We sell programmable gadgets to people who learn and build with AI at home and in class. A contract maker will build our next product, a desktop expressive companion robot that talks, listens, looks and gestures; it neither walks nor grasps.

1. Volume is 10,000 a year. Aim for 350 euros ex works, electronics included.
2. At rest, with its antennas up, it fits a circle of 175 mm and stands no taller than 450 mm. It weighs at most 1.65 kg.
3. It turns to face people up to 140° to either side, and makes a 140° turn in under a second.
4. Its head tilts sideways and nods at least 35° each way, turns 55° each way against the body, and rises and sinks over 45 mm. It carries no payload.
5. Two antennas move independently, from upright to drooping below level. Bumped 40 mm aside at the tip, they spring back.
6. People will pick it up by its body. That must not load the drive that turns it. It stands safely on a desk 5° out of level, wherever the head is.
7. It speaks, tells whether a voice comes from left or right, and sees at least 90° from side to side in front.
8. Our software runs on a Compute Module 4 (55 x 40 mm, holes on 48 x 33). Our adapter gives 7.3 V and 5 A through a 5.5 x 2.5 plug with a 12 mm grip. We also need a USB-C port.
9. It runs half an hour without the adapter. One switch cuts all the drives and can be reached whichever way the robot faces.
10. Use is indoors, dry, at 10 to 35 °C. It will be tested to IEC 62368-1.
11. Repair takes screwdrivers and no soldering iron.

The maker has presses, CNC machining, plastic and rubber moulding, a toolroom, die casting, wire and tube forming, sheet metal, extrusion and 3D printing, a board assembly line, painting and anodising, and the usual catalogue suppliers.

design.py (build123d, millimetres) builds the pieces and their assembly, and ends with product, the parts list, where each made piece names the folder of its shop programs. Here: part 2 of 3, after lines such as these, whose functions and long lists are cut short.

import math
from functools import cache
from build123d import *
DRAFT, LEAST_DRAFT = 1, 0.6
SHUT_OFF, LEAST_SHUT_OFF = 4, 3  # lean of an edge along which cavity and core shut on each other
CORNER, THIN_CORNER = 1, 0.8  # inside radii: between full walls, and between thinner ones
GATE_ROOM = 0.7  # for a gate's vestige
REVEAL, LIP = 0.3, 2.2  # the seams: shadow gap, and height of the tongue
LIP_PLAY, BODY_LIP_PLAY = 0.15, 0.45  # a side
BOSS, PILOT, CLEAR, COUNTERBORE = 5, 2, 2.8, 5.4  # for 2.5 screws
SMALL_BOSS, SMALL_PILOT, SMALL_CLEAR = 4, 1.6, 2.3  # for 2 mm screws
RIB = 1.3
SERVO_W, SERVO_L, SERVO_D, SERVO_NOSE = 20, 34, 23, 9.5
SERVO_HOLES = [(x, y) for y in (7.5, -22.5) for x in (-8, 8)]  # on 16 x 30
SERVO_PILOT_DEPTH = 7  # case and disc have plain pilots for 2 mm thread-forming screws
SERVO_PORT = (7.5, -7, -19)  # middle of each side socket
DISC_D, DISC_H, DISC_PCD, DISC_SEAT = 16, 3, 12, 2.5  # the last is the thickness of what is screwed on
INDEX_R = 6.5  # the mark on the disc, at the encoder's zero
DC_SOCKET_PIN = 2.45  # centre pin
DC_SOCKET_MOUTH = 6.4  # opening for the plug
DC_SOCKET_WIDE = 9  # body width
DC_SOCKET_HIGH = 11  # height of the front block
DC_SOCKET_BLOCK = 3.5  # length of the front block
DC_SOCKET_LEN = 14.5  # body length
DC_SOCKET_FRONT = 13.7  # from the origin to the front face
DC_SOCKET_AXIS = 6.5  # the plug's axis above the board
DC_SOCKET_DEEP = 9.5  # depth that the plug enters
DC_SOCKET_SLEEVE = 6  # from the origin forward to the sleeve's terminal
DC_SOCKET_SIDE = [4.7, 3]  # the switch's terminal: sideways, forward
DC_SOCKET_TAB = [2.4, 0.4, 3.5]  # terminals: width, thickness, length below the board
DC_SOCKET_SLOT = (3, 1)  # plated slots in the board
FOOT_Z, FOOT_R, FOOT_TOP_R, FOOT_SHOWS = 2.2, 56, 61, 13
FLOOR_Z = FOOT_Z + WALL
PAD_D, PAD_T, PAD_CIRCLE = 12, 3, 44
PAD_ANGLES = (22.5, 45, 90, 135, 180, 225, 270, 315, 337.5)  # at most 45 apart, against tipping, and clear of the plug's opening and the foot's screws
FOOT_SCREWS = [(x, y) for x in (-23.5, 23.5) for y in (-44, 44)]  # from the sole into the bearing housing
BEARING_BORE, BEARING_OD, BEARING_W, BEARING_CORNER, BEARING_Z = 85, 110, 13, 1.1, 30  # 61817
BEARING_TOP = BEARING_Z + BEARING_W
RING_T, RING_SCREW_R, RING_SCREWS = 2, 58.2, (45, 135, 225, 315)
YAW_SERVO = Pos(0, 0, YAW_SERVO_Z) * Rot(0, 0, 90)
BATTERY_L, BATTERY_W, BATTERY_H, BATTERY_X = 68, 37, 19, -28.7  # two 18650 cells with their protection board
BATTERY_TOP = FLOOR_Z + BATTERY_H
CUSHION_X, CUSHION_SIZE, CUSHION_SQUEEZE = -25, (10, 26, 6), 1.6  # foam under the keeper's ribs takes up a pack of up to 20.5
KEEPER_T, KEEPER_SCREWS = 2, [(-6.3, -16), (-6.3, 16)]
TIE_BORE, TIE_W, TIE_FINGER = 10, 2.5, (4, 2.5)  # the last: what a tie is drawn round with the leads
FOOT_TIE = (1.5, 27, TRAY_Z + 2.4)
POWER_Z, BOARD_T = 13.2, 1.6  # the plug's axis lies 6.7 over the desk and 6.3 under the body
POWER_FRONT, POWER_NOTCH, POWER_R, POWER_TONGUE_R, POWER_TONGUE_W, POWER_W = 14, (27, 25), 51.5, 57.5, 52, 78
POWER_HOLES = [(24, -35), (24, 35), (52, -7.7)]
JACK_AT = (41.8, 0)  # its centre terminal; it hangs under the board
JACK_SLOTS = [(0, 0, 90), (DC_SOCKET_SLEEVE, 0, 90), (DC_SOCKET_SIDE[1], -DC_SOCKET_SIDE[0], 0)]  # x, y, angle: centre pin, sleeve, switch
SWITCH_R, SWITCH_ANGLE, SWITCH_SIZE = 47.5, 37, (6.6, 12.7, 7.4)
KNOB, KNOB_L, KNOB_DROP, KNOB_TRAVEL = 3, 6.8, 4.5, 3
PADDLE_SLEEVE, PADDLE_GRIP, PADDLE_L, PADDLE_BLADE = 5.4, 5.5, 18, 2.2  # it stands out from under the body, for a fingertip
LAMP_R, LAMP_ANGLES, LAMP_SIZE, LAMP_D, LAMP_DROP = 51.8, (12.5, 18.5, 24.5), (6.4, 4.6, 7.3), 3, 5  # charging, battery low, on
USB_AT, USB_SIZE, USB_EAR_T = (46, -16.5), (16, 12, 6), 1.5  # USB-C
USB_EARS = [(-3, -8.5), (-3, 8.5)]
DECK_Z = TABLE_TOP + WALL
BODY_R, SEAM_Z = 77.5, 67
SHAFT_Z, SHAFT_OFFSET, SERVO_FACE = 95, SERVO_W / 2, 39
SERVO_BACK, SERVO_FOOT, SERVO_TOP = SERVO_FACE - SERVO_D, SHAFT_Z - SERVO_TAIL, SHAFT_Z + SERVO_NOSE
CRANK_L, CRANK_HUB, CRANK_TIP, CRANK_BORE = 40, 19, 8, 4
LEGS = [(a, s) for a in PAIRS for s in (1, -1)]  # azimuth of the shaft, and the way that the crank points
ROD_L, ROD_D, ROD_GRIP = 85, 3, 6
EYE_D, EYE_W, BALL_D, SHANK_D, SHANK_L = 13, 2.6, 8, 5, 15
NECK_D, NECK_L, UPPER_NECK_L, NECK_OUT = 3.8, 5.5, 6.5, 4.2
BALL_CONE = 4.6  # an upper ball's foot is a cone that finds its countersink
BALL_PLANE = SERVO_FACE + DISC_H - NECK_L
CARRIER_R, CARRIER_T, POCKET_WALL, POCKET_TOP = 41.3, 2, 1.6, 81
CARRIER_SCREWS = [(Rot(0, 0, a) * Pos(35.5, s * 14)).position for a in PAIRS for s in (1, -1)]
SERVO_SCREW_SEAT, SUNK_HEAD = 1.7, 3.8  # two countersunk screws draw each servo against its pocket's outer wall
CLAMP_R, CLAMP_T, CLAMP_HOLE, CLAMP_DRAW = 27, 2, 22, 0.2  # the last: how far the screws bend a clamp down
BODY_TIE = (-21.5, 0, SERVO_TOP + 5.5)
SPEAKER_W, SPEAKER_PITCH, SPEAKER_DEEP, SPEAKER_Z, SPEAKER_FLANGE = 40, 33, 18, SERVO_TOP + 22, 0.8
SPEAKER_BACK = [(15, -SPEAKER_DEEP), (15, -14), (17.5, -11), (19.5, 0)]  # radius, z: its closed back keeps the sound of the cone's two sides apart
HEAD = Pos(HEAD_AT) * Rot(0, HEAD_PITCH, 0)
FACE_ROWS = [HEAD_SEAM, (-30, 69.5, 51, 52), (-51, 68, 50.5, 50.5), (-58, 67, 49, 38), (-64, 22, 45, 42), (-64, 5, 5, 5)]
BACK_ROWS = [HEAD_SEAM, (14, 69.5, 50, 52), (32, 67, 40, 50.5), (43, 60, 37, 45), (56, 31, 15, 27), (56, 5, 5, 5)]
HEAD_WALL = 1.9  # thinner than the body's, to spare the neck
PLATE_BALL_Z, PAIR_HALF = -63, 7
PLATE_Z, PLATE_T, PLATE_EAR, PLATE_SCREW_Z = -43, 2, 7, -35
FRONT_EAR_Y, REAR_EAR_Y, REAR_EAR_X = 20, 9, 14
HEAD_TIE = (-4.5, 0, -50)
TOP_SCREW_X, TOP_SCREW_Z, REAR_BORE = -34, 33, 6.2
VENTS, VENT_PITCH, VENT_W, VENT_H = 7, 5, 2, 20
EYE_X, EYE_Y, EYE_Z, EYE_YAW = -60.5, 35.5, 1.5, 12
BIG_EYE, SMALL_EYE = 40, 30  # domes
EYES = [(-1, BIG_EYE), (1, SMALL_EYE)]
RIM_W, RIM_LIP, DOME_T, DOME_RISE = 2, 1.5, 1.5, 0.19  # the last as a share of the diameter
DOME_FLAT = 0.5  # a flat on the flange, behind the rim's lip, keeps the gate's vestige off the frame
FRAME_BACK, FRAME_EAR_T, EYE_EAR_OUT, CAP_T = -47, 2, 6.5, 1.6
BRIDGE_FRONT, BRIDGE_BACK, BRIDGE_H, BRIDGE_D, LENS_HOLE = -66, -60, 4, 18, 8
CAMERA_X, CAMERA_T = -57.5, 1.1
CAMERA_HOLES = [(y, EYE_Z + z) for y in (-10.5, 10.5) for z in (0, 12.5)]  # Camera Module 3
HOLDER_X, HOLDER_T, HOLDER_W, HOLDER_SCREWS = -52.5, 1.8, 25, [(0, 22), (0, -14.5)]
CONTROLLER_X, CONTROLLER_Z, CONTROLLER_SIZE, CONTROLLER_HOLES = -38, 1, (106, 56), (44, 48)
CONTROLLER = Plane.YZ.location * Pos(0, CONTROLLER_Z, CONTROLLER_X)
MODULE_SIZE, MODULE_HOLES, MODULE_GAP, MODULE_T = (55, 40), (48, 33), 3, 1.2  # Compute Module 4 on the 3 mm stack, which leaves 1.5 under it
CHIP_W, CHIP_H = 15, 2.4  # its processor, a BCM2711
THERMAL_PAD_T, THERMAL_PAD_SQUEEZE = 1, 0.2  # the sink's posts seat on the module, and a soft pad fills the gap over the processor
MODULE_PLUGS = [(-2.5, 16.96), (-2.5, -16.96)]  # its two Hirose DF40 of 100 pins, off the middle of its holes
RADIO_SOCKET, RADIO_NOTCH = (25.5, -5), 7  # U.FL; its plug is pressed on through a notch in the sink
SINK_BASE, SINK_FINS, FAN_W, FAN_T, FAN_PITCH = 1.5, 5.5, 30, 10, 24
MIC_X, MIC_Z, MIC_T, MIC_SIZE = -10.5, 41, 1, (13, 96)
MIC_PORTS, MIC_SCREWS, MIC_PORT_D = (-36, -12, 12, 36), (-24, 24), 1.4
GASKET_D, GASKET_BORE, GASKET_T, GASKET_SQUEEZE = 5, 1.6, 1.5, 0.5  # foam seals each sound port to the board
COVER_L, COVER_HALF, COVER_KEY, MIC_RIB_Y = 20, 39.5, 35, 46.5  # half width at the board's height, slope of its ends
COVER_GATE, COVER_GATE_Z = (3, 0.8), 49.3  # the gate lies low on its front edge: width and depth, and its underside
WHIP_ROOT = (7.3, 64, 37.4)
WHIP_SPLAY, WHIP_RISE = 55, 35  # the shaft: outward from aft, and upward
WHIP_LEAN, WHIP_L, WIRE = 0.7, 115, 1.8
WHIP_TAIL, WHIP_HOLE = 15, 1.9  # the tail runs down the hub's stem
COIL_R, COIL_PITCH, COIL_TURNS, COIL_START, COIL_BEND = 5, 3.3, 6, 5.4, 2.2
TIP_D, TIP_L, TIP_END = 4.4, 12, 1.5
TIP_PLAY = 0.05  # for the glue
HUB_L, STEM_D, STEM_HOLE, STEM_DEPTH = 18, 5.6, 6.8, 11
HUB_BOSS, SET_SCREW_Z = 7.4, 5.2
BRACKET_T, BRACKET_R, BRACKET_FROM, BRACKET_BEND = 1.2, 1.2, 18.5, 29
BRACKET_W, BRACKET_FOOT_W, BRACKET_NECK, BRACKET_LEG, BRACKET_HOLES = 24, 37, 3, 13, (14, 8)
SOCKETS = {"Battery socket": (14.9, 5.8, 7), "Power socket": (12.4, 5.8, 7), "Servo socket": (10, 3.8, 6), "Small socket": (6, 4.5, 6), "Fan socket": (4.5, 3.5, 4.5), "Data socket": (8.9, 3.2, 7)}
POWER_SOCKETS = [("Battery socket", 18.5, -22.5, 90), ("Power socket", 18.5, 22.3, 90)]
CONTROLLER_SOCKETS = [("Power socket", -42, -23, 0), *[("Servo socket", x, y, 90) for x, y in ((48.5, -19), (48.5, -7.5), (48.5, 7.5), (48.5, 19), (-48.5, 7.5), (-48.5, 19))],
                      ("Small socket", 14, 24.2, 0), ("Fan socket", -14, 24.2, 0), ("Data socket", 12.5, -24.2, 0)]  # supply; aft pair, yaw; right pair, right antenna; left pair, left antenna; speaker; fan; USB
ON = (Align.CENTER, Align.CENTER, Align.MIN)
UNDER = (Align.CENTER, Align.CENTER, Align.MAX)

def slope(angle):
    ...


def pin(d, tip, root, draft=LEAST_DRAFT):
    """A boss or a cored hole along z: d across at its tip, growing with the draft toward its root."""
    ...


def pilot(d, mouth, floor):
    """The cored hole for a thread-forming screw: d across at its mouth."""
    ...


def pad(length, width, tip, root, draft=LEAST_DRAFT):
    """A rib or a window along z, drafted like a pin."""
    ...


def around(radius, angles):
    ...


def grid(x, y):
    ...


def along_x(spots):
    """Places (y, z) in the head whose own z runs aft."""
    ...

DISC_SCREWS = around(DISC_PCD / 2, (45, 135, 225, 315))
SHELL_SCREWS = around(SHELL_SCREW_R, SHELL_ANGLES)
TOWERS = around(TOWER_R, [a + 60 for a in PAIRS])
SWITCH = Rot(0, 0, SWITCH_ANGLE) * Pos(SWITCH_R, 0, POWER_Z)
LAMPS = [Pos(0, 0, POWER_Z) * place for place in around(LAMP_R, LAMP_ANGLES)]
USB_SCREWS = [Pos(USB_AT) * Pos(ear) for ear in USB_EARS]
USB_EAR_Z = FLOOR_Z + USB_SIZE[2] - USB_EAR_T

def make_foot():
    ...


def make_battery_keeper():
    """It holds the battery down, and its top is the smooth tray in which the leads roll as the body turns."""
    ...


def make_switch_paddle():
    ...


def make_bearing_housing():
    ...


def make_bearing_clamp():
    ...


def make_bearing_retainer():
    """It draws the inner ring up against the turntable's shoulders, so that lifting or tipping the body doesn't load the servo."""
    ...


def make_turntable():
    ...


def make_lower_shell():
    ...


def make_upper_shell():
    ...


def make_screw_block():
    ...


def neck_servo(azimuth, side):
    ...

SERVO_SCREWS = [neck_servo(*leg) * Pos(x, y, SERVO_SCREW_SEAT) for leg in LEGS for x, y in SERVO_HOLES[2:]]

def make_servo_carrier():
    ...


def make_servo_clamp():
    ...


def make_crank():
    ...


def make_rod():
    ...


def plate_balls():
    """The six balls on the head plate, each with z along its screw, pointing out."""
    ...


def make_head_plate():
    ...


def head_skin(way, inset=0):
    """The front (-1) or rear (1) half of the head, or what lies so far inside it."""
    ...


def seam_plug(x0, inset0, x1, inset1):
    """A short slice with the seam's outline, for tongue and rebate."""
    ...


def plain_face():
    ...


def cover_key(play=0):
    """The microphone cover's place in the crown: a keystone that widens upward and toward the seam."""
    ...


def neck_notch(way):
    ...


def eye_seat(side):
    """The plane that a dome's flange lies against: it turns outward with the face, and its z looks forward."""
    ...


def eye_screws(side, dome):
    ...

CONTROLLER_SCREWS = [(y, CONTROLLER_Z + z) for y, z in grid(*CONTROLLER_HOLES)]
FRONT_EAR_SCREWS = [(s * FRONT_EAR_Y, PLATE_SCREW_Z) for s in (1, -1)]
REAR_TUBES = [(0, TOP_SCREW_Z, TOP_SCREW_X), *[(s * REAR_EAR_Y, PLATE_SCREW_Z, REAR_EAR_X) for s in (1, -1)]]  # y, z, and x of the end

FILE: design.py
def make_front_shell():
    nose = FACE_ROWS[-1][0]
    bosses = [(CONTROLLER_SCREWS, BOSS, PILOT, CONTROLLER_X, 18), (FRONT_EAR_SCREWS, BOSS, PILOT, CONTROLLER_X, 13), ([(0, TOP_SCREW_Z)], BOSS, PILOT, TOP_SCREW_X, 19),
              ([p for eye in EYES for p in eye_screws(*eye)], SMALL_BOSS, SMALL_PILOT, FRAME_BACK - FRAME_EAR_T, 5.5), (HOLDER_SCREWS, SMALL_BOSS, SMALL_PILOT, HOLDER_X, 7)]
    with BuildPart() as shell:
        add(plain_face())
        with BuildPart(mode=Mode.PRIVATE) as fittings:
            for spots, d, _, end, _ in bosses:
                with Locations(along_x(spots)):
                    add(pin(d, end, nose))
            with Locations(along_x([(s * MIC_RIB_Y, MIC_Z + 5.15) for s in (1, -1)])):  # the microphone board bears up against these
                add(pad(RIB, 10, -LIP - 0.5, nose))
            add(head_skin(-1, HEAD_WALL / 2), mode=Mode.INTERSECT)
        add(fittings.part)
        for spots, _, d, end, depth in bosses:
            with Locations(along_x(spots)):
                add(pilot(d, end, end - depth), mode=Mode.SUBTRACT)
        with BuildSketch(Plane.YZ.offset(FRAME_BACK + 1)):  # opening for the eye frame
            with Locations((0, EYE_Z)):
                Circle(BRIDGE_D / 2 + 0.3)
                Rectangle(2 * EYE_Y, BRIDGE_H + 0.6)
            for side, dome in EYES:
                with Locations((side * EYE_Y, EYE_Z)):
                    Circle(dome / 2 + RIM_W + 0.35)
        extrude(amount=nose - FRAME_BACK - 3, mode=Mode.SUBTRACT)
        add(cover_key(), mode=Mode.SUBTRACT)
        with Locations(along_x([(0, COVER_GATE_Z)])):  # a pocket under the edge takes the vestige of the cover's gate
            add(pad(COVER_GATE[0] + 2, 2 * COVER_GATE[1] + 0.1, -COVER_L - GATE_ROOM, 1 - COVER_L, SHUT_OFF), mode=Mode.SUBTRACT)
        add(neck_notch(-1), mode=Mode.SUBTRACT)
    return shell.part


def antenna_shaft(side):
    splay, rise = math.radians(WHIP_SPLAY), math.radians(WHIP_RISE)
    return Vector(math.cos(rise) * math.cos(splay), side * math.cos(rise) * math.sin(splay), math.sin(rise))


def whip_root(side):
    return Vector(WHIP_ROOT[0], side * WHIP_ROOT[1], WHIP_ROOT[2])


def antenna_servo(side):
    """The servo's place in the head: its tail points aft."""
    shaft = antenna_shaft(side)
    return Plane(whip_root(side) - shaft * (HUB_L + DISC_H), x_dir=shaft.cross(Vector(1, 0, 0)), z_dir=shaft).location


WHIP_UP = Vector(slope(WHIP_LEAN), 0, 1).normalized()
WHIP_ANGLE = antenna_shaft(1).get_angle(WHIP_UP)
BRACKET_ANGLE = antenna_shaft(1).get_angle(Vector(1, 0, 0))
BRACKET_FOOT = Pos(0, -BRACKET_BEND, -BRACKET_R) * Rot(BRACKET_ANGLE, 0, 0) * Pos(0, 0, BRACKET_R)  # where the bend ends, on the servo
BRACKET_SCREWS = [BRACKET_FOOT * Pos(s * BRACKET_HOLES[0], -BRACKET_HOLES[1]) for s in (1, -1)]


def antenna_hub(side):
    """The hub's place in the head: the whip leans toward its x."""
    shaft = antenna_shaft(side)
    return Plane(whip_root(side) - shaft * HUB_L, x_dir=WHIP_UP - shaft * WHIP_UP.dot(shaft), z_dir=shaft).location


def rear_bores(grow=0):
    return [place * pin(REAR_BORE + grow, end + 2.5 - grow / 2, BACK_ROWS[-1][0] + 2) for (y, z, end) in REAR_TUBES for place in along_x([(y, z)])]


def rear_moulding():
    back = BACK_ROWS[-1][0]
    bracket_bosses = [antenna_servo(side) * screw * Pos(0, 0, BRACKET_T) for side in (1, -1) for screw in BRACKET_SCREWS]
    with BuildPart() as shell:
        add(head_skin(1))
        add(head_skin(1, HEAD_WALL), mode=Mode.SUBTRACT)
        with BuildPart(mode=Mode.PRIVATE) as tongue:
            add(seam_plug(-LIP, HEAD_WALL / 2 + LIP_PLAY + 0.04, 0, HEAD_WALL / 2 + LIP_PLAY))
            add(seam_plug(-LIP, HEAD_WALL - 0.06, 0, HEAD_WALL - 0.03), mode=Mode.SUBTRACT)
        add(tongue.part)
        with BuildPart(mode=Mode.PRIVATE) as fittings:
            for y, z, end in REAR_TUBES:
                with Locations(along_x([(y, z)])):
                    add(pin(REAR_BORE + 2.8, end, back))
            with Locations(bracket_bosses):
                add(pin(BOSS, 0, 35))
            add(head_skin(1, HEAD_WALL / 2).fuse(seam_plug(TOP_SCREW_X - 1, 5, 1, 5)), mode=Mode.INTERSECT)
        add(fittings.part)
        add(rear_bores(), mode=Mode.SUBTRACT)
        for y, z, end in REAR_TUBES:
            with Locations(along_x([(y, z)])):
                add(pin(CLEAR, end, end + 3, 0), mode=Mode.SUBTRACT)
        with Locations(bracket_bosses):
            add(pilot(PILOT, 0, 15), mode=Mode.SUBTRACT)
        with BuildSketch(Plane.YZ.offset(back - 8)):  # vents for the fan
            with GridLocations(VENT_PITCH, 0, VENTS, 1):
                SlotOverall(VENT_H, VENT_W, rotation=90)
        extrude(amount=10, mode=Mode.SUBTRACT)
        add(neck_notch(1), mode=Mode.SUBTRACT)
    return shell.part


def make_rear_shell():
    with BuildPart() as shell:
        add(rear_moulding())
        with Locations(antenna_hub(1), antenna_hub(-1)):
            add(pin(STEM_HOLE, HUB_L - STEM_DEPTH, HUB_L, 0), mode=Mode.SUBTRACT)
    return shell.part


def make_microphone_cover():
    with BuildPart() as cover:
        add(plain_face())
        add(cover_key(LIP_PLAY), mode=Mode.INTERSECT)
        with BuildPart(mode=Mode.PRIVATE) as posts:
            with Locations([(MIC_X, y) for y in MIC_SCREWS]):
                add(pin(SMALL_BOSS, MIC_Z, MIC_Z + 12, DRAFT))
            with Locations([(MIC_X, y) for y in MIC_PORTS]):  # these end in the gaskets
                add(pin(SMALL_BOSS, MIC_Z + GASKET_T - GASKET_SQUEEZE, MIC_Z + 12, DRAFT))
            add(head_skin(-1, HEAD_WALL / 2), mode=Mode.INTERSECT)
        add(posts.part)
        with Locations([(MIC_X, y) for y in MIC_PORTS]):
            add(pin(MIC_PORT_D, MIC_Z + 12, MIC_Z), mode=Mode.SUBTRACT)
        with Locations([(MIC_X, y) for y in MIC_SCREWS]):
            add(pilot(SMALL_PILOT, MIC_Z, MIC_Z + 7), mode=Mode.SUBTRACT)
    return cover.part


# ================================================================ Eyes and camera
def eye_plug(side, d, ahead, back, draft=LEAST_DRAFT):
    """A round plug along x in an eye, cut off on the slant so far ahead of the dome's seat."""
    return (along_x([(side * EYE_Y, EYE_Z)])[0] * pin(d, EYE_X - 8, back, draft)).split(eye_seat(side).offset(ahead), Keep.BOTTOM)


def make_eye_frame():
    with BuildPart() as frame:
        for side, dome in EYES:
            rim = eye_plug(side, dome + 2 * RIM_W - 0.1, RIM_LIP, FRAME_BACK)
            add(rim.fillet(0.6, rim.faces().filter_by(GeomType.PLANE).sort_by(Axis.X)[0].edges()))
        with BuildSketch(Plane.YZ.offset(FRAME_BACK)):
            for side, dome in EYES:
                with Locations((side * EYE_Y, EYE_Z)):
                    SlotCenterToCenter(dome + 2 * EYE_EAR_OUT, 7, rotation=90)
        extrude(amount=-FRAME_EAR_T)
        with Locations(along_x([(0, EYE_Z)])):  # the bridge, with the camera's hood
            add(pad(2 * EYE_Y - SMALL_EYE, BRIDGE_H, BRIDGE_FRONT + 1, BRIDGE_BACK, DRAFT).moved(Pos(1.8, 0)))
            add(pin(BRIDGE_D, BRIDGE_FRONT, BRIDGE_BACK, DRAFT))
            add(pin(BRIDGE_D - 2.4, BRIDGE_FRONT + 1.3, BRIDGE_BACK, DRAFT), mode=Mode.SUBTRACT)
            add(pin(LENS_HOLE, BRIDGE_FRONT + 1.4, BRIDGE_FRONT, 20), mode=Mode.SUBTRACT)
        for side, dome in EYES:
            add(eye_plug(side, dome + 0.3, 0, FRAME_BACK), mode=Mode.SUBTRACT)
            add(eye_plug(side, dome - 2, RIM_LIP + 0.5, FRAME_BACK, 0), mode=Mode.SUBTRACT)
            with Locations(along_x(eye_screws(side, dome))):
                add(pin(SMALL_CLEAR, FRAME_BACK - FRAME_EAR_T, FRAME_BACK, 0), mode=Mode.SUBTRACT)
    return frame.part


def eye_dome(d):
    base, rise = d / 2 - 1.4, DOME_RISE * d
    radius = (base**2 + rise**2) / (2 * rise)
    inner_base = math.sqrt((radius - DOME_T) ** 2 - (radius - rise - DOME_T) ** 2)
    with BuildPart() as dome:
        with BuildSketch(Plane.XZ):
            with BuildLine():
                RadiusArc((0, rise), (base, 0), radius)
                Polyline((base, 0), (base, -DOME_T), (inner_base, -DOME_T))
                RadiusArc((inner_base, -DOME_T), (0, rise - DOME_T), DOME_T - radius)
                Line((0, rise - DOME_T), (0, rise))
            make_face()
        revolve(axis=Axis.Z)
        with BuildSketch():  # the flange is oval, as it lies aslant in the round rim
            Ellipse(d / 2, (d / 2 - 0.15) / math.cos(math.radians(EYE_YAW)))
            Circle(base - 0.3, mode=Mode.SUBTRACT)
            with Locations((d / 2 - DOME_FLAT, 0)):
                Rectangle(d, d, align=(Align.MIN, Align.CENTER), mode=Mode.SUBTRACT)
        extrude(amount=-DOME_T)
    return dome.part


def make_big_eye_dome():
    return eye_dome(BIG_EYE)


def make_small_eye_dome():
    return eye_dome(SMALL_EYE)


def cap_room(side, dome, wall):
    room = pin(dome - 2 * wall, FRAME_BACK, EYE_X - 8, DRAFT)
    return along_x([(side * EYE_Y, EYE_Z)])[0] * room.fillet(THIN_CORNER, room.edges().group_by(Axis.Z)[-1])


def eye_cap(side, dome):
    with BuildPart() as cap:
        add(eye_plug(side, dome - 0.25, -DOME_T, FRAME_BACK, DRAFT))
        add(cap_room(side, dome, CAP_T), mode=Mode.SUBTRACT)
        with BuildSketch(Plane.YZ.offset(FRAME_BACK + CAP_T)):
            with Locations((side * EYE_Y, EYE_Z)):
                Circle(dome / 2 + 1)
                SlotCenterToCenter(dome + 2 * EYE_EAR_OUT, 7, rotation=90)
        extrude(amount=-CAP_T, taper=2)
        with Locations(along_x(eye_screws(side, dome))):
            add(pin(SMALL_CLEAR, FRAME_BACK, FRAME_BACK + CAP_T, 0), mode=Mode.SUBTRACT)
    return cap.part


def make_big_eye_cap():
    return eye_cap(*EYES[0])


def make_small_eye_cap():
    return eye_cap(*EYES[1])


def make_camera_holder():
    (_, top), (_, bottom) = HOLDER_SCREWS
    with BuildPart() as holder:
        with BuildSketch(Plane.YZ.offset(HOLDER_X)):
            with Locations((0, (top + bottom) / 2)):
                RectangleRounded(HOLDER_W, top - bottom + 7, 3)
            with Locations((0, EYE_Z - 7.5)):  # way for the flat cable
                RectangleRounded(18, 7, 1.5, mode=Mode.SUBTRACT)
            with Locations(HOLDER_SCREWS):
                Circle(SMALL_CLEAR / 2, mode=Mode.SUBTRACT)
        extrude(amount=HOLDER_T)
        with Locations(along_x(CAMERA_HOLES)):
            add(pin(SMALL_BOSS - 0.3, CAMERA_X + CAMERA_T, HOLDER_X, DRAFT))
            add(pilot(SMALL_PILOT, CAMERA_X + CAMERA_T, HOLDER_X + HOLDER_T), mode=Mode.SUBTRACT)
    return holder.part


# ================================================================ Antennas
def make_antenna_bracket():
    with BuildPart() as bracket:
        with BuildSketch():
            with Locations((0, -(BRACKET_FROM + BRACKET_BEND) / 2)):
                plate = Rectangle(BRACKET_W, BRACKET_BEND - BRACKET_FROM)
            fillet(plate.vertices().group_by(Axis.Y)[-1], 2)
            with Locations(SERVO_HOLES[2:]):
                Circle(SMALL_CLEAR / 2, mode=Mode.SUBTRACT)
        extrude(amount=BRACKET_T)
        revolve(bracket.faces().sort_by(Axis.Y)[0], Axis((0, -BRACKET_BEND, -BRACKET_R), (1, 0, 0)), BRACKET_ANGLE)
        with BuildSketch(Plane(BRACKET_FOOT)) as foot:
            with Locations((0, -BRACKET_NECK / 2)):
                Rectangle(BRACKET_W, BRACKET_NECK)
            with Locations((0, -(BRACKET_NECK + BRACKET_LEG) / 2)):
                RectangleRounded(BRACKET_FOOT_W, BRACKET_LEG - BRACKET_NECK, 2)
            fillet(foot.vertices().filter_by(lambda v: abs(abs(v.X) - BRACKET_W / 2) < 0.01 and v.Y < -1), 1)
            with Locations([(s * BRACKET_HOLES[0], -BRACKET_HOLES[1]) for s in (1, -1)]):
                Circle(CLEAR / 2, mode=Mode.SUBTRACT)
        extrude(amount=BRACKET_T)
    return bracket.part


WHIP_SEAT = Pos(0, 0, HUB_L) * Rot(0, WHIP_ANGLE, 0)  # on the hub


WHIP_LEAD = COIL_BEND * slope(WHIP_ANGLE / 2)  # from the whip's root to each end of its first bend
SET_SCREW_SEATS = [Pos(0, 0, SET_SCREW_Z) * Rot(-s * 90, 0, 0) for s in (1, -1)]  # one for each hand
HUB_TOP = HUB_L + 2.4


def hub_casting():
    with BuildPart() as hub:
        with BuildSketch(Plane.XZ) as section:  # flange, boss and stem
            Polygon((0, 0), (DISC_D / 2 + 0.5, 0), (DISC_D / 2 + 0.4, DISC_SEAT), (HUB_BOSS / 2 + 0.1, DISC_SEAT), (HUB_BOSS / 2, SET_SCREW_Z + 1.8),
                    (STEM_D / 2 + 0.2, SET_SCREW_Z + 2.6), (STEM_D / 2, HUB_TOP), (0, HUB_TOP), align=None)
            fillet(section.vertices().group_by(Axis.Y)[-1].sort_by(Axis.X)[-1], 1.2)
        revolve(axis=Axis.Z)
        with Locations((STEM_D / 2 - WHIP_HOLE / 2 - 0.1, 0)):  # the whip's bend lies in this slot, which turns it
            add(pad(STEM_D, WHIP_HOLE + 0.1, HUB_L - WHIP_LEAD - 0.1, HUB_TOP), mode=Mode.SUBTRACT)
        with Locations(DISC_SCREWS):
            add(pin(SMALL_CLEAR, 0, DISC_SEAT, 0), mode=Mode.SUBTRACT)
        with Locations((INDEX_R, 0)):  # the disc's mark shows through this hole
            add(pin(1.6, 0, DISC_SEAT, 0), mode=Mode.SUBTRACT)
    return hub.part


def make_antenna_hub():
    with BuildPart() as hub:
        add(hub_casting())
        add(pin(WHIP_HOLE, 0, HUB_L, 0), mode=Mode.SUBTRACT)
        with Locations(SET_SCREW_SEATS[0]):
            add(pin(2, -HUB_BOSS, HUB_BOSS, 0), mode=Mode.SUBTRACT)  # M2
    return hub.part


COIL_LEAD_R = (COIL_R**2 - COIL_BEND**2) / (2 * COIL_R)  # the arc that takes the wire from the axis out to the coil
COIL_LEAD = 90 + math.degrees(math.atan2(COIL_LEAD_R, COIL_BEND))
COIL_END = COIL_START + COIL_TURNS * COIL_PITCH
TAIL_WAY = Vector(0, 0, 1).rotate(Axis.Y, -WHIP_ANGLE)


def make_whip():
    turn, steps = COIL_LEAD - 90, 6
    coil = [(Rot(0, 0, turn + 360 * k / steps) * Pos(COIL_R, 0, COIL_START + COIL_PITCH * k / steps)).position for k in range(steps * COIL_TURNS + 1)]
    path = [Edge.make_line(TAIL_WAY * -WHIP_TAIL, TAIL_WAY * -WHIP_LEAD)]
    path.append(Edge.make_tangent_arc(path[-1] @ 1, TAIL_WAY, (0, 0, WHIP_LEAD)))
    path.append(Edge.make_line(path[-1] @ 1, (0, 0, COIL_START - COIL_BEND)))
    for spot in ((COIL_BEND, 0, COIL_START), *coil, Vector(COIL_BEND, 0, COIL_END).rotate(Axis.Z, 2 * turn), (0, 0, COIL_END + COIL_BEND)):  # out, round the coil, and back
        path.append(Edge.make_tangent_arc(path[-1] @ 1, path[-1] % 1, spot))
    path.append(Edge.make_line(path[-1] @ 1, (0, 0, WHIP_L - TIP_END)))
    with BuildPart() as whip:
        with BuildSketch(Plane(TAIL_WAY * -WHIP_TAIL, z_dir=TAIL_WAY)):
            Circle(WIRE / 2)
        sweep(path=Wire(path), clean=False)
        split(bisect_by=Plane.XY.offset(WHIP_L - TIP_END), keep=Keep.BOTTOM)  # cut square
    return whip.part


def make_whip_tip():
    with BuildPart() as tip:
        add(pin(TIP_D - 0.2, TIP_L, 0))
        fillet(tip.edges().sort_by(Axis.Z)[-1], 1.6)
        add(pin(WIRE + TIP_PLAY, TIP_L - TIP_END, 0), mode=Mode.SUBTRACT)  # glued to the bare wire over all this length
    return tip.part


# ================================================================ Bare boards
def make_power_board():
    with BuildPart() as board:
        with BuildSketch() as outline:
            Circle(POWER_TONGUE_R)
            Rectangle(2 * POWER_TONGUE_R, POWER_TONGUE_W, mode=Mode.INTERSECT)
            Circle(POWER_R)
            with Locations((POWER_FRONT, 0)):
                Rectangle(POWER_R, POWER_W, align=(Align.MIN, Align.CENTER), mode=Mode.INTERSECT)
            Rectangle(2 * POWER_NOTCH[0], POWER_NOTCH[1], mode=Mode.SUBTRACT)  # round the yaw servo
            fillet(outline.vertices().filter_by(lambda v: abs(v.Y) > 1), 1)
            with Locations(POWER_HOLES):
                Circle(1.1, mode=Mode.SUBTRACT)
            with Locations([Pos(JACK_AT) * Pos(x, y) * Rot(0, 0, a) for x, y, a in JACK_SLOTS]):
                SlotOverall(*DC_SOCKET_SLOT, mode=Mode.SUBTRACT)
        extrude(amount=BOARD_T)
    return board.part


def make_controller_board():
    with BuildPart() as board:
        with BuildSketch():
            RectangleRounded(*CONTROLLER_SIZE, 6)
            with Locations(grid(*CONTROLLER_HOLES) + grid(*MODULE_HOLES)):
                Circle(1.35, mode=Mode.SUBTRACT)
        extrude(amount=BOARD_T)
    return board.part


def make_microphone_board():
    with BuildPart() as board:
        with BuildSketch():
            RectangleRounded(*MIC_SIZE, 1.5)
            with Locations([(0, y) for y in MIC_SCREWS]):
                Circle(1.1, mode=Mode.SUBTRACT)
            with Locations([(0, y) for y in MIC_PORTS]):
                Circle(0.25, mode=Mode.SUBTRACT)  # sound ports
        extrude(amount=MIC_T)
    return board.part


# ================================================================ Bought parts
def make_servo_case():
    with BuildPart() as case:
        with BuildSketch():
            with Locations((0, SERVO_NOSE - SERVO_L / 2)):
                RectangleRounded(SERVO_W, SERVO_L, 1.5)
        extrude(amount=-SERVO_D)
        Cylinder(3.05, 6, align=UNDER, mode=Mode.SUBTRACT)  # the output bearing
        with Locations(SERVO_HOLES):
            add([pin(SMALL_PILOT, -SERVO_PILOT_DEPTH, 0, 0), pin(SMALL_PILOT, SERVO_PILOT_DEPTH - SERVO_D, -SERVO_D, 0)], mode=Mode.SUBTRACT)
        with Locations([(s * SERVO_PORT[0], *SERVO_PORT[1:]) for s in (1, -1)]):
            Box(5, 10, 8, mode=Mode.SUBTRACT)  # the two bus sockets
    return case.part


def make_servo_disc():
    with BuildPart() as disc:
        add([pin(DISC_D, 0.1, DISC_H, 0), pin(6, -5.95, 0.1, 0)])
        with Locations(DISC_SCREWS):
            add(pin(SMALL_PILOT, 0, DISC_H, 0), mode=Mode.SUBTRACT)
        with Locations((INDEX_R, 0)):
            add(pin(1, DISC_H - 0.3, DISC_H, 0), mode=Mode.SUBTRACT)
    return disc.part


def bearing_ring(inner, outer, seat):
    """seat: 0 if the bore is its seat."""
    with BuildPart() as ring:
        with BuildSketch(Plane.XZ) as section:
            with Locations((inner, 0)):
                Rectangle(outer - inner, BEARING_W, align=Align.MIN)
            chamfer(section.vertices().group_by(Axis.X)[seat], BEARING_CORNER)
        revolve(axis=Axis.Z)
    return ring.part


def make_bearing_outer_ring():
    return bearing_ring((BEARING_BORE + BEARING_OD) / 4 + 0.02, BEARING_OD / 2, -1)


def make_bearing_inner_ring():
    return bearing_ring(BEARING_BORE / 2, (BEARING_BORE + BEARING_OD) / 4 - 0.02, 0)


def make_rod_end():
    with BuildPart() as eye:
        Cylinder(EYE_D / 2, EYE_W, rotation=(90, 0, 0))
        fillet(eye.edges().filter_by(GeomType.CIRCLE), 1)
        with BuildSketch(Plane.XZ):
            Polygon((0, -4.5), (1.2, -4.5), (1.6, -6.5), (SHANK_D / 2, -8), (SHANK_D / 2, -SHANK_L), (0, -SHANK_L), align=None)
        revolve(axis=Axis.Z)
        add(pin(ROD_D, ROD_GRIP - SHANK_L, -SHANK_L, 0), mode=Mode.SUBTRACT)  # the rod stands on this floor while the shank is swaged
        Sphere(BALL_D / 2 + 0.03, rotation=(90, 0, 0), mode=Mode.SUBTRACT)
    return eye.part


def joint_ball(bore, out, neck, foot):
    with BuildPart() as ball:
        Sphere(BALL_D / 2)
        add([pin(NECK_D, -neck, out, 0), *foot])
        split(bisect_by=Plane.XY.offset(out), keep=Keep.BOTTOM)
        add(pin(bore, -neck - 2, out, 0), mode=Mode.SUBTRACT)
    return ball.part


def make_lower_ball():
    return joint_ball(2.5, 3.4, NECK_L, [pin(SHANK_D, -NECK_L, 0.6 - NECK_L, 0)])


def make_upper_ball():
    return joint_ball(2.6, NECK_OUT, UPPER_NECK_L, [pin(BALL_CONE, -UPPER_NECK_L, 0.6 - UPPER_NECK_L, 0), pin(BALL_CONE, -UPPER_NECK_L, -0.8 - UPPER_NECK_L, -45)])


def make_battery():
    with BuildPart() as pack:
        with BuildSketch(Plane.XZ):
            with Locations((0, BATTERY_H / 2)):
                SlotOverall(BATTERY_W, BATTERY_H)
        extrude(amount=BATTERY_L / 2, both=True)
    return pack.part


def make_battery_cushion():
    with BuildPart() as cushion:
        Box(*CUSHION_SIZE, align=ON)
    return cushion.part


def make_microphone_gasket():
    with BuildPart() as gasket:
        Cylinder(GASKET_D / 2, GASKET_T, align=ON)
        Hole(GASKET_BORE / 2)
    return gasket.part


def make_foot_pad():
    with BuildPart() as disc:
        Cylinder(PAD_D / 2, PAD_T, align=ON)
    return disc.part


def make_cable_tie():
    with BuildPart() as tie:
        Cylinder(TIE_BORE / 2 + 1, TIE_W)
        with Locations((TIE_BORE / 2 + 1.8, 0)):
            Box(3.6, 5, 4.7)
        Hole(TIE_BORE / 2)
    return tie.part


def make_dc_socket_body():
    back = DC_SOCKET_LEN - DC_SOCKET_FRONT
    with BuildPart() as body:
        with Locations((0, DC_SOCKET_BLOCK / 2 - DC_SOCKET_FRONT, DC_SOCKET_HIGH / 2)):
            Box(DC_SOCKET_WIDE, DC_SOCKET_BLOCK, DC_SOCKET_HIGH)
        with Locations((0, back, DC_SOCKET_AXIS / 2)):
            Box(DC_SOCKET_WIDE, DC_SOCKET_LEN - 1, DC_SOCKET_AXIS, align=(Align.CENTER, Align.MAX, Align.CENTER))
        with Locations(Location((0, back, DC_SOCKET_AXIS), (90, 0, 0))):
            Cylinder(0.9 * (DC_SOCKET_HIGH - DC_SOCKET_AXIS), DC_SOCKET_LEN - 1, align=(Align.CENTER, Align.CENTER, Align.MIN))  # round back
        with Locations(Location((0, -DC_SOCKET_FRONT, DC_SOCKET_AXIS), (90, 0, 0))):
            Cylinder(DC_SOCKET_MOUTH / 2, DC_SOCKET_DEEP, align=(Align.CENTER, Align.CENTER, Align.MAX), mode=Mode.SUBTRACT)
        side, ahead = DC_SOCKET_SIDE
        with Locations((side, -ahead, 0)):
            Box(2 * DC_SOCKET_TAB[1], DC_SOCKET_TAB[0], 2 * DC_SOCKET_TAB[2], mode=Mode.SUBTRACT)  # room for the switch's terminal
    return body.part


def make_dc_socket_metal():
    wide, thick, long = DC_SOCKET_TAB
    side, ahead = DC_SOCKET_SIDE
    with BuildPart() as metal:
        with Locations(Location((0, DC_SOCKET_DEEP - DC_SOCKET_FRONT, DC_SOCKET_AXIS), (90, 0, 0))):
            Cylinder(DC_SOCKET_PIN / 2, DC_SOCKET_DEEP - 1, align=(Align.CENTER, Align.CENTER, Align.MIN))
            fillet(metal.edges().group_by(Axis.Y)[0], 0.3 * DC_SOCKET_PIN)
        with Locations((0, 0, -long / 2), (0, -DC_SOCKET_SLEEVE, -long / 2)):
            Box(wide, thick, long)
        with Locations((side, -ahead, 0)):
            Box(thick, wide, 2 * long)
    return metal.part


def make_power_switch():
    with BuildPart() as switch:
        Box(*SWITCH_SIZE, align=UNDER)
        with Locations((SWITCH_SIZE[0] / 2, 0, -KNOB_DROP)):
            Box(6.1, KNOB + KNOB_TRAVEL, KNOB + 0.1, mode=Mode.SUBTRACT)
    return switch.part


def make_power_switch_knob():
    with BuildPart() as knob:
        add(pad(KNOB, KNOB, -3, KNOB_L, 0))
    return knob.part


def make_lamp():
    with BuildPart() as lamp:
        Box(*LAMP_SIZE, align=UNDER)
        with Locations(Location((LAMP_SIZE[0] / 2, 0, -LAMP_DROP), (0, 90, 0))):
            Cylinder(LAMP_D / 2, 3.6, align=ON)
        fillet(lamp.edges().sort_by(Axis.X)[-1], LAMP_D / 2 - 0.1)
    return lamp.part


def make_usb_socket():
    with BuildPart() as socket:
        Box(*USB_SIZE, align=ON)
        with BuildSketch(Plane.XY.offset(USB_SIZE[2])):
            with Locations((USB_EARS[1][0], 0)):
                SlotCenterToCenter(2 * USB_EARS[1][1], 4.6, rotation=90)
            with Locations(USB_EARS):
                Circle(SMALL_CLEAR / 2, mode=Mode.SUBTRACT)
        extrude(amount=-USB_EAR_T)
        with BuildSketch(Plane.YZ.offset(USB_SIZE[0] / 2)):
            with Locations((0, USB_SIZE[2] / 2)):
                SlotOverall(8.4, 2.6)
                Rectangle(6.7, 0.7, mode=Mode.SUBTRACT)
        extrude(amount=-6.2, mode=Mode.SUBTRACT)
    return socket.part


def make_data_socket():
    length, width, height = SOCKETS["Data socket"]
    with BuildPart() as socket:
        with BuildSketch():
            SlotOverall(length, width)
        extrude(amount=height)
        with BuildSketch(Plane.XY.offset(height)):  # USB-C
            SlotOverall(8.4, 2.6)
            Rectangle(6.7, 0.7, mode=Mode.SUBTRACT)
        extrude(amount=-6.2, mode=Mode.SUBTRACT)
    return socket.part

def board_socket(name):
    length, width, height = SOCKETS[name]
    with BuildPart() as socket:
        Box(length, width, height, align=ON)
        with Locations((0, 0, 2)):
            Box(length - 1.2, width - 1.2, height, align=ON, mode=Mode.SUBTRACT)
            with Locations((0, width / 2)):
                Box(1.5, 2, height, align=ON, mode=Mode.SUBTRACT)  # the key
    return socket.part


def make_speaker():
    with BuildPart() as speaker:
        with BuildSketch(Plane.XZ):  # closed back, roll, cone and dust cap
            Polygon((0, -SPEAKER_DEEP), *SPEAKER_BACK, (18, 0), (18, 1.2), (16, 2.3), (14, 1.2), (5.5, -4), (3, -2.5), (0, -2), align=None)
        revolve(axis=Axis.Z)
        with BuildSketch():
            RectangleRounded(SPEAKER_W, SPEAKER_W, 3.5)
            Circle(17.5, mode=Mode.SUBTRACT)
            with Locations(grid(SPEAKER_PITCH, SPEAKER_PITCH)):
                Circle(1.6, mode=Mode.SUBTRACT)
        extrude(amount=SPEAKER_FLANGE)
    return speaker.part


def make_camera():
    with BuildPart() as camera:
        with BuildSketch(Plane.YZ.offset(CAMERA_X)):
            with Locations((0, EYE_Z + 2.5)):
                RectangleRounded(25, 24, 2)
            with Locations(CAMERA_HOLES):
                Circle(1.1, mode=Mode.SUBTRACT)
        extrude(amount=CAMERA_T)
        with Locations(along_x([(0, EYE_Z)])):
            add([pad(10.8, 10.8, CAMERA_X - 6.8, CAMERA_X, 0), pin(7, BRIDGE_FRONT - 0.3, CAMERA_X, 0)])
            add(Pos(0, -6.5) * pad(19, 5, CAMERA_X + CAMERA_T + 2, CAMERA_X + CAMERA_T, 0))  # socket of the flat cable
    return camera.part


def make_compute_module():
    with BuildPart() as module:
        with BuildSketch(Plane.XY.offset(MODULE_GAP)):
            RectangleRounded(*MODULE_SIZE, 3)
            with Locations(grid(*MODULE_HOLES)):
                Circle(1.35, mode=Mode.SUBTRACT)
        extrude(amount=MODULE_T)
        with Locations(MODULE_PLUGS):
            Box(22.6, 3.4, MODULE_GAP, align=ON)
        with Locations((0, 0, MODULE_GAP)):
            Box(40, 24, 1.4, align=UNDER)  # the room of the parts on its underside
        with Locations((0, 0, MODULE_GAP + MODULE_T)):
            Box(CHIP_W, CHIP_W, CHIP_H, align=ON)
            with Locations((15, 0), (-17, 0)):
                Box(10, 14, 1.2, align=ON)
            with Locations(RADIO_SOCKET):
                Cylinder(1.2, 1.8, align=ON)
    return module.part


def make_spacer():
    with BuildPart() as spacer:
        Cylinder(2.5, MODULE_GAP, align=ON)
        Hole(1.35)
    return spacer.part


FAN_SCREWS = grid(FAN_PITCH, FAN_PITCH)[::3]
SINK_UNDER = CHIP_H + THERMAL_PAD_T - THERMAL_PAD_SQUEEZE
SINK_TOP = SINK_UNDER + SINK_BASE + SINK_FINS


def make_thermal_pad():
    with BuildPart() as filler:
        Box(CHIP_W, CHIP_W, THERMAL_PAD_T, align=UNDER)
    return filler.part


def make_heat_sink():
    with BuildPart() as sink:
        with BuildSketch(Plane.XY.offset(SINK_UNDER)):
            RectangleRounded(*MODULE_SIZE, 3)
            with Locations(RADIO_SOCKET):
                RectangleRounded(RADIO_NOTCH, RADIO_NOTCH, 1, mode=Mode.SUBTRACT)
        extrude(amount=SINK_BASE)
        with Locations((0, 0, SINK_UNDER + SINK_BASE)):
            with GridLocations(4, 0, 11, 1):
                Box(0.8, MODULE_SIZE[1], SINK_FINS, align=ON)
        with Locations(grid(*MODULE_HOLES)):
            Cylinder(2.5, SINK_TOP - 2, align=ON)
            add(pin(2.5, 6, 0, 0), mode=Mode.SUBTRACT)
        with Locations(FAN_SCREWS):
            add(pin(5, SINK_UNDER, SINK_TOP, 0))
            add(pin(2.5, SINK_TOP - 6, SINK_TOP, 0), mode=Mode.SUBTRACT)
    return sink.part


def make_fan_frame():
    with BuildPart() as frame:
        with BuildSketch():
            RectangleRounded(FAN_W, FAN_W, 2.5)
            Circle(FAN_W / 2 - 1.2, mode=Mode.SUBTRACT)
            with Locations(grid(FAN_PITCH, FAN_PITCH)):
                Circle(1.6, mode=Mode.SUBTRACT)
        extrude(amount=FAN_T)
        Cylinder(7, 1.8, align=ON)
        with PolarLocations(10.5, 3, 90):
            Box(8, 2.5, 1.8, align=ON)
        Cylinder(1, FAN_T - 2, align=ON)
    return frame.part


def make_fan_rotor():
    with BuildPart() as rotor:
        add(pin(14, 2, FAN_T - 0.5, 0))
        with Locations((0, 0, FAN_T / 2 + 0.8)):
            with PolarLocations(9.4, 7):
                Box(6.6, 8, 0.6, rotation=(45, 0, 0))
        add(pin(2.06, 0, FAN_T - 1.95, 0), mode=Mode.SUBTRACT)
    return rotor.part


def make_radio_antenna():
    with BuildPart() as foil:
        Box(10, 30, 0.4, align=ON)
    return foil.part


def screw(d, length, head_d, head_h, pointed=False):
    with BuildPart() as part:
        with BuildSketch(Plane.XZ):
            with BuildLine():
                tip = [(0.1 * d, -length), (d / 2, 0.8 * d - length)] if pointed else [(0.38 * d, -length), (d / 2, 0.12 * d - length)]
                rim = (head_d / 2, head_h * 0.5)
                Polyline((0.25 * head_d, head_h), (0, head_h), (0, -length), *tip, (d / 2, 0), (head_d / 2, 0), rim)
                TangentArc((0.25 * head_d, head_h), rim, tangent=(1, -0.25))
            make_face()
        revolve(axis=Axis.Z)
        with BuildSketch(Plane.XY.offset(head_h)):
            Rectangle(0.44 * head_d, 0.2 * d)
            Rectangle(0.2 * d, 0.44 * head_d)
        extrude(amount=-0.6 * head_h, mode=Mode.SUBTRACT)
    return part.part


def set_screw_m2(length):
    with BuildPart() as part:
        Cylinder(1, length, align=UNDER)
        chamfer(part.edges().sort_by(Axis.Z)[0], 0.24)
        with BuildSketch():
            Rectangle(2.2, 0.3)  # the slot
        extrude(amount=-0.8, mode=Mode.SUBTRACT)
    return part.part


def tapping(d, length):
    return screw(d, length, 1.9 * d, 0.83 * d, pointed=True)


def sunk_tapping(d, length):
    with BuildPart() as part:
        with BuildSketch(Plane.XZ):
            Polygon((0, 0), (0, -length), (0.1 * d, -length), (d / 2, 0.8 * d - length), (d / 2, (d - SUNK_HEAD) / 2), (SUNK_HEAD / 2, 0), align=None)
        revolve(axis=Axis.Z)
        with BuildSketch():
            Rectangle(0.44 * SUNK_HEAD, 0.2 * d)
            Rectangle(0.2 * d, 0.44 * SUNK_HEAD)
        extrude(amount=-0.8, mode=Mode.SUBTRACT)
    return part.part


def pan_m25(length):
    return screw(2.5, length, 5, 2.1)


def low_m25(length):
    return screw(2.5, length, 4.5, 1)  # on the upper balls, where a pan head would hit the upper shell


# ================================================================ The legs in a pose of the head
def crank_angles(head):
    """How far each crank stands above level when the head is at that place."""
    angles = []
    for (azimuth, side), ball in zip(LEGS, plate_balls()):
        out, along, up = (Rot(0, 0, -azimuth) * head * ball).position
        along, up = side * along - SHAFT_OFFSET, up - SHAFT_Z
        span, rod = math.hypot(along, up), math.sqrt(ROD_L**2 - (out - BALL_PLANE) ** 2)
        angles.append(math.degrees(math.atan2(up, along) - math.acos((span**2 + CRANK_L**2 - rod**2) / (2 * CRANK_L * span))))
    return angles


def rod_end(ball, other):
    """An eye on its ball, with its shank toward the rod's other ball. Both eyes of a rod lie in one plane; the two balls face each other's way."""
    up = (ball.position - other.position).normalized()
    return Plane(ball.position, x_dir=(Plane(ball).z_dir - Plane(other).z_dir).cross(up), z_dir=up).location


def look(aft=0, side=0, up=0, roll=0, pitch=0, yaw=0):
    """The cranks' moves that shift the head, and turn it about its ball plane."""
    pivot = (HEAD * Pos(0, 0, PLATE_BALL_Z)).position
    head = Pos(aft, side, up) * Pos(pivot) * Rot(0, 0, yaw) * Rot(roll, pitch, 0) * Pos(-pivot) * HEAD
    return {f"crank {k + 1}": round(new - old, 1) for k, (new, old) in enumerate(zip(crank_angles(head), crank_angles(HEAD)))}


if __name__ == "__main__":
    angles = crank_angles(HEAD)
    servos = [neck_servo(*leg) for leg in LEGS]
    discs = [servo * Rot(0, 0, angle if side > 0 else 180 - angle) for servo, angle, (_, side) in zip(servos, angles, LEGS)]
    cranks = [disc * Pos(0, 0, DISC_H) for disc in discs]
    lower_balls = [crank * Pos(CRANK_L, 0, -NECK_L) * Rot(180, 0, 0) for crank in cranks]
    upper_balls = [HEAD * ball for ball in plate_balls()]
    lower_eyes = [rod_end(a, b) for a, b in zip(lower_balls, upper_balls)]
    upper_eyes = [rod_end(b, a) for a, b in zip(lower_balls, upper_balls)]
    ear_servos = [HEAD * antenna_servo(side) for side in (-1, 1)]
    hubs = [HEAD * antenna_hub(side) for side in (-1, 1)]
    whips = [hub * WHIP_SEAT for hub in hubs]
    set_screws = [hub * seat * Pos(0, 0, WIRE / 2 + 3) for hub, seat in zip(hubs, SET_SCREW_SEATS)]  # both face the seam
    power, controller = Pos(0, 0, POWER_Z), HEAD * CONTROLLER
    jack = power * Plane((*JACK_AT, 0), x_dir=(0, -1, 0), z_dir=(0, 0, -1)).location
    module = controller * Pos(0, 0, BOARD_T)
    sink = module * Pos(0, 0, MODULE_GAP + MODULE_T)
    fan = sink * Pos(0, 0, SINK_TOP)
    flip = Rot(180, 0, 0)
    knob = SWITCH * Pos(SWITCH_SIZE[0] / 2, KNOB_TRAVEL / 2, -KNOB_DROP) * Rot(0, 90, 0)  # at on
    ties = [Pos(FOOT_TIE) * Rot(0, 90, 0), Pos(BODY_TIE) * Rot(0, 0, 90), HEAD * Pos(HEAD_TIE) * Rot(0, 0, 90)]
    sockets = [(name, board * Pos(x, y, BOARD_T) * Rot(0, 0, a)) for board, spots in ((power, POWER_SOCKETS), (controller, CONTROLLER_SOCKETS)) for name, x, y, a in spots]

    def aft(spots, x):
        return [HEAD * place * Pos(0, 0, x) for place in along_x(spots)]

    case, disc, crank, eye, rod = make_servo_case(), make_servo_disc(), make_crank(), make_rod_end(), make_rod()
    lower_ball, upper_ball, foot_pad, spacer, lamp = make_lower_ball(), make_upper_ball(), make_foot_pad(), make_spacer(), make_lamp()
    gasket = make_microphone_gasket()
    bracket, hub, whip, tip, block = make_antenna_bracket(), make_antenna_hub(), make_whip(), make_whip_tip(), make_screw_block()
    socket, tie = {name: board_socket(name) for name in SOCKETS if name != "Data socket"}, make_cable_tie()
    t2x5, t2x6, t2x8, t25x8, t25x10 = tapping(2, 5), tapping(2, 6), tapping(2, 8), tapping(2.5, 8), tapping(2.5, 10)
    sunk, m2x3, m25x8, m25x10, m25x14, m25x16 = sunk_tapping(2, 8), set_screw_m2(3), pan_m25(8), pan_m25(10), pan_m25(14), low_m25(16)

    assembly = Compound(children=[
        Pos(0, 0, 0) * make_foot(),  # Foot-1
        *[place * foot_pad for place in around(PAD_CIRCLE, PAD_ANGLES)],  # Foot pad
        YAW_SERVO * case,  # Yaw servo case-1
        YAW_SERVO * disc,  # Yaw servo disc-1
        *[Rot(0, 0, 90) * Pos(x, y, FLOOR_Z) * flip * t2x8 for x, y in SERVO_HOLES],  # Yaw servo screw
        Pos(BATTERY_X, 0, FLOOR_Z) * make_battery(),  # Battery-1
        Pos(CUSHION_X, 0, BATTERY_TOP) * make_battery_cushion(),  # Battery cushion-1
        Pos(0, 0, 0) * make_battery_keeper(),  # Battery keeper-1
        *[Pos(x, y, BATTERY_TOP + KEEPER_T) * t25x8 for x, y in KEEPER_SCREWS],  # Keeper screw
        Pos(*USB_AT, FLOOR_Z) * make_usb_socket(),  # USB-C socket-1
        *[place * Pos(0, 0, USB_EAR_Z + USB_EAR_T) * t2x6 for place in USB_SCREWS],  # USB screw
        power * make_power_board(),  # Power board-1
        jack * make_dc_socket_body(),  # Power jack-1
        jack * make_dc_socket_metal(),  # Power jack contacts-1
        SWITCH * make_power_switch(),  # Power switch-1
        knob * make_power_switch_knob(),  # Power switch knob-1
        knob * Pos(0, 0, KNOB_L - PADDLE_GRIP) * make_switch_paddle(),  # Switch paddle-1
        LAMPS[0] * lamp,  # Charge lamp-1
        LAMPS[1] * lamp,  # Battery lamp-1
        LAMPS[2] * lamp,  # Power lamp-1
        sockets[0][1] * socket["Battery socket"],  # Battery socket-1
        *[place * socket[name] for name, place in sockets if name == "Power socket"],  # Power socket
        *[place * socket[name] for name, place in sockets if name == "Servo socket"],  # Servo socket
        *[place * socket[name] for name, place in sockets if name == "Small socket"],  # Small socket
        *[place * socket[name] for name, place in sockets if name == "Fan socket"],  # Fan socket
        sockets[-1][1] * make_data_socket(),  # Data socket-1
        *[power * Pos(x, y, BOARD_T) * t2x6 for x, y in POWER_HOLES],  # Power board screw
        Pos(0, 0, 0) * make_bearing_housing(),  # Bearing housing-1
        *[Pos(x, y, FOOT_SHOWS - 2.5) * flip * t25x10 for x, y in FOOT_SCREWS],  # Foot screw
        Pos(0, 0, BEARING_Z) * make_bearing_outer_ring(),  # Bearing outer ring-1
        Pos(0, 0, BEARING_Z) * make_bearing_inner_ring(),  # Bearing inner ring-1
        Pos(0, 0, BEARING_TOP) * make_bearing_clamp(),  # Bearing clamp-1
        *[place * Pos(0, 0, BEARING_TOP + RING_T) * t25x8 for place in around(RING_SCREW_R, RING_SCREWS)],  # Bearing clamp screw
        Pos(0, 0, 0) * make_turntable(),  # Turntable-1
        Pos(0, 0, BEARING_Z) * make_bearing_retainer(),  # Bearing retainer-1
        *[Pos(spot) * Pos(0, 0, BEARING_Z - RING_T) * flip * t25x8 for spot in CARRIER_SCREWS],  # Retainer screw
        *[YAW_SERVO * place * Pos(0, 0, DISC_H + DISC_SEAT) * t2x5 for place in DISC_SCREWS],  # Turntable screw
        Pos(0, 0, 0) * make_lower_shell(),  # Lower shell-1
        Pos(0, 0, 0) * make_servo_carrier(),  # Servo carrier-1
        *[Pos(spot) * Pos(0, 0, DECK_Z + CARRIER_T) * t25x10 for spot in CARRIER_SCREWS],  # Carrier screw
        *[place * case for place in servos],  # Neck servo case
        *[place * disc for place in discs],  # Neck servo disc
        *[place * sunk for place in SERVO_SCREWS],  # Neck servo screw
        Pos(0, 0, 0) * make_servo_clamp(),  # Servo clamp-1
        *[place * Pos(0, 0, SERVO_TOP + CLAMP_T) * t25x8 for place in TOWERS],  # Servo clamp screw
        Pos(0, 0, SPEAKER_Z) * make_speaker(),  # Speaker-1
        *[Pos(x, y, SPEAKER_Z + SPEAKER_FLANGE) * t25x8 for x, y in grid(SPEAKER_PITCH, SPEAKER_PITCH)],  # Speaker screw
        *[place * crank for place in cranks],  # Crank
        *[place * spot * Pos(0, 0, DISC_SEAT) * t2x5 for place in cranks for spot in DISC_SCREWS],  # Crank screw
        *[place * lower_ball for place in lower_balls],  # Lower ball
        *[place * Pos(CRANK_L, 0, DISC_SEAT) * m25x8 for place in cranks],  # Lower ball screw
        *[place * eye for place in lower_eyes],  # Lower rod end
        *[place * Pos(0, 0, SHANK_L - ROD_GRIP - ROD_L) * rod for place in upper_eyes],  # Rod
        *[place * eye for place in upper_eyes],  # Upper rod end
        *[place * upper_ball for place in upper_balls],  # Upper ball
        *[place * Pos(0, 0, NECK_OUT) * m25x16 for place in upper_balls],  # Upper ball screw
        HEAD * make_head_plate(),  # Head plate-1
        *[place * tie for place in ties],  # Cable tie
        Pos(0, 0, 0) * make_upper_shell(),  # Upper shell-1
        *[place * Pos(0, 0, SEAM_Z) * block for place in SHELL_SCREWS],  # Screw block
        *[place * Pos(0, 0, SEAM_Z - 2.5) * flip * t25x10 for place in SHELL_SCREWS],  # Shell screw
        HEAD * make_front_shell(),  # Front shell-1
        *[place * t25x8 for place in aft(FRONT_EAR_SCREWS, CONTROLLER_X + PLATE_T)],  # Front shell screw
        HEAD * make_eye_frame(),  # Eye frame-1
        HEAD * eye_seat(-1).location * make_big_eye_dome(),  # Big eye dome-1
        HEAD * eye_seat(1).location * make_small_eye_dome(),  # Small eye dome-1
        HEAD * make_big_eye_cap(),  # Big eye cap-1
        HEAD * make_small_eye_cap(),  # Small eye cap-1
        *[place * t2x8 for pair in EYES for place in aft(eye_screws(*pair), FRAME_BACK + CAP_T)],  # Eye screw
        aft([(EYE_Y, EYE_Z)], FRAME_BACK + CAP_T)[0] * make_radio_antenna(),  # Radio antenna-1
        HEAD * make_camera(),  # Camera-1
        HEAD * make_camera_holder(),  # Camera holder-1
        *[place * flip * t2x6 for place in aft(CAMERA_HOLES, CAMERA_X)],  # Camera screw
        *[place * t2x6 for place in aft(HOLDER_SCREWS, HOLDER_X + HOLDER_T)],  # Holder screw
        controller * make_controller_board(),  # Controller board-1
        *[place * t25x8 for place in aft(CONTROLLER_SCREWS, CONTROLLER_X + BOARD_T)],  # Controller screw
        *[module * Pos(spot) * spacer for spot in grid(*MODULE_HOLES)],  # Spacer
        module * make_compute_module(),  # Compute module-1
        sink * make_heat_sink(),  # Heat sink-1
        sink * Pos(0, 0, SINK_UNDER) * make_thermal_pad(),  # Thermal pad-1
        *[controller * Pos(spot) * flip * m25x10 for spot in grid(*MODULE_HOLES)],  # Module screw
        fan * make_fan_frame(),  # Fan frame-1
        fan * make_fan_rotor(),  # Fan rotor-1
        *[fan * Pos(x, y, FAN_T) * m25x14 for x, y in FAN_SCREWS],  # Fan screw
        HEAD * make_microphone_cover(),  # Microphone cover-1
        HEAD * Pos(MIC_X, 0, MIC_Z) * flip * make_microphone_board(),  # Microphone board-1
        *[HEAD * Pos(MIC_X, y, MIC_Z) * gasket for y in MIC_PORTS],  # Microphone gasket
        *[HEAD * Pos(MIC_X, y, MIC_Z - MIC_T) * flip * t2x6 for y in MIC_SCREWS],  # Microphone screw
        HEAD * make_rear_shell(),  # Rear shell-1
        aft([REAR_TUBES[0][:2]], TOP_SCREW_X + 2.5)[0] * t25x10,  # Crown screw-1
        *[place * m25x8 for place in aft([tube[:2] for tube in REAR_TUBES[1:]], REAR_EAR_X + 2.5)],  # Rear shell screw
        *[place * case for place in ear_servos],  # Antenna servo case
        *[place * Pos(0, 0, -DISC_H) * disc for place in hubs],  # Antenna servo disc
        *[place * bracket for place in ear_servos],  # Antenna bracket
        *[place * Pos(x, y, BRACKET_T) * t2x6 for place in ear_servos for x, y in SERVO_HOLES[2:]],  # Antenna servo screw
        *[place * spot * flip * t25x8 for place in ear_servos for spot in BRACKET_SCREWS],  # Bracket screw
        *[place * hub for place in hubs],  # Antenna hub
        *[place * spot * Pos(0, 0, DISC_SEAT) * t2x5 for place in hubs for spot in DISC_SCREWS],  # Hub screw
        *[place * whip for place in whips],  # Whip
        *[place * m2x3 for place in set_screws],  # Whip screw
        *[place * Pos(0, 0, WHIP_L - TIP_L) * tip for place in whips],  # Whip tip
    ])

    def copies(name, count, first=1):
        return [f"{name}-{k}" for k in range(first, first + count)]

    def xyz(place):
        return [round(v, 4) for v in (place.position if isinstance(place, Location) else place)]

    def axis(place, way=1):
        return xyz(Plane(place).z_dir * way)

    def put(names, way, travel=30):
        return {"put": names if isinstance(names, list) else [names], "from": xyz(way), "travel": travel}

    def made(folder, material, finish, **more):
        return {"folder": folder, "material": material, "finish": finish, **more}

    def unit(name, material, finish, grams, **more):
        return {"bought": name, "material": material, "finish": finish, "grams": grams, **more}

    def thread(start, end):
        return {"male": False, "d": 2.5, "pitch": 0.45, "from": xyz(start), "to": xyz(end)}

    def servo(role, name, grams):
        return {f"{role} servo case": unit(name, "PBT", "black plastic", grams - 1), f"{role} servo disc": unit(name, "PBT", "dark grey plastic", 1)}

    def lead(d, finish, *points):
        """A cable through points (body, place) or (body, place, direction); a direction that is left off follows the neighbours."""
        spots = [Vector(xyz(point[1])) for point in points]
        ways = [Vector(point[2]) if len(point) > 2 else (spots[k + 1] - spots[k]).normalized() + (spots[k] - spots[k - 1]).normalized() for k, point in enumerate(points)]
        return {"d": d, "finish": finish, "through": [[point[0], xyz(spot), xyz(way.normalized())] for point, spot, way in zip(points, spots, ways)]}

    UP, DOWN = Vector(0, 0, 1), Vector(0, 0, -1)
    AFT, CROWN = Plane(HEAD).x_dir, Plane(HEAD).z_dir
    WHITE, BLACK, DARK = "#f1f0ec plastic", "#1c1c1e plastic", "#2b2b2e plastic"
    BEARING = "thin section bearing 61817, 85 x 110 x 13, radial, 19 kN"
    LOWER_END = "high-angle rod end, swage shank for 3 mm rod, with necked ball tapped M2.5, tilt 42 deg"
    UPPER_END = "high-angle rod end, swage shank for 3 mm rod, with cone-footed ball, bore 2.6, tilt 42 deg"
    SLIDE = "slide switch SPST, right angle, 12 V 6 A"
    JACK = "DC barrel socket 5.5 x 2.5, for boards, 24 V 5 A"
    FAN = "axial fan 30 x 30 x 10, brushless, 5 V 0.7 W"
    on_board = {name: [] for name in ("Power board-1", "Controller board-1")}
    for k, (name, _) in enumerate(sockets):
        on_board["Power board-1" if k < len(POWER_SOCKETS) else "Controller board-1"].append(f"{name}-{[n for n, _ in sockets[:k + 1]].count(name)}")
    lamps = ["Charge lamp-1", "Battery lamp-1", "Power lamp-1"]
    under_board = ["Power jack-1", "Power jack contacts-1", "Power switch-1", "Power switch knob-1", *lamps]

    def in_head(x, y, z, way=None):
        return ("head", HEAD * Pos(x, y, z), *([] if way is None else [way]))
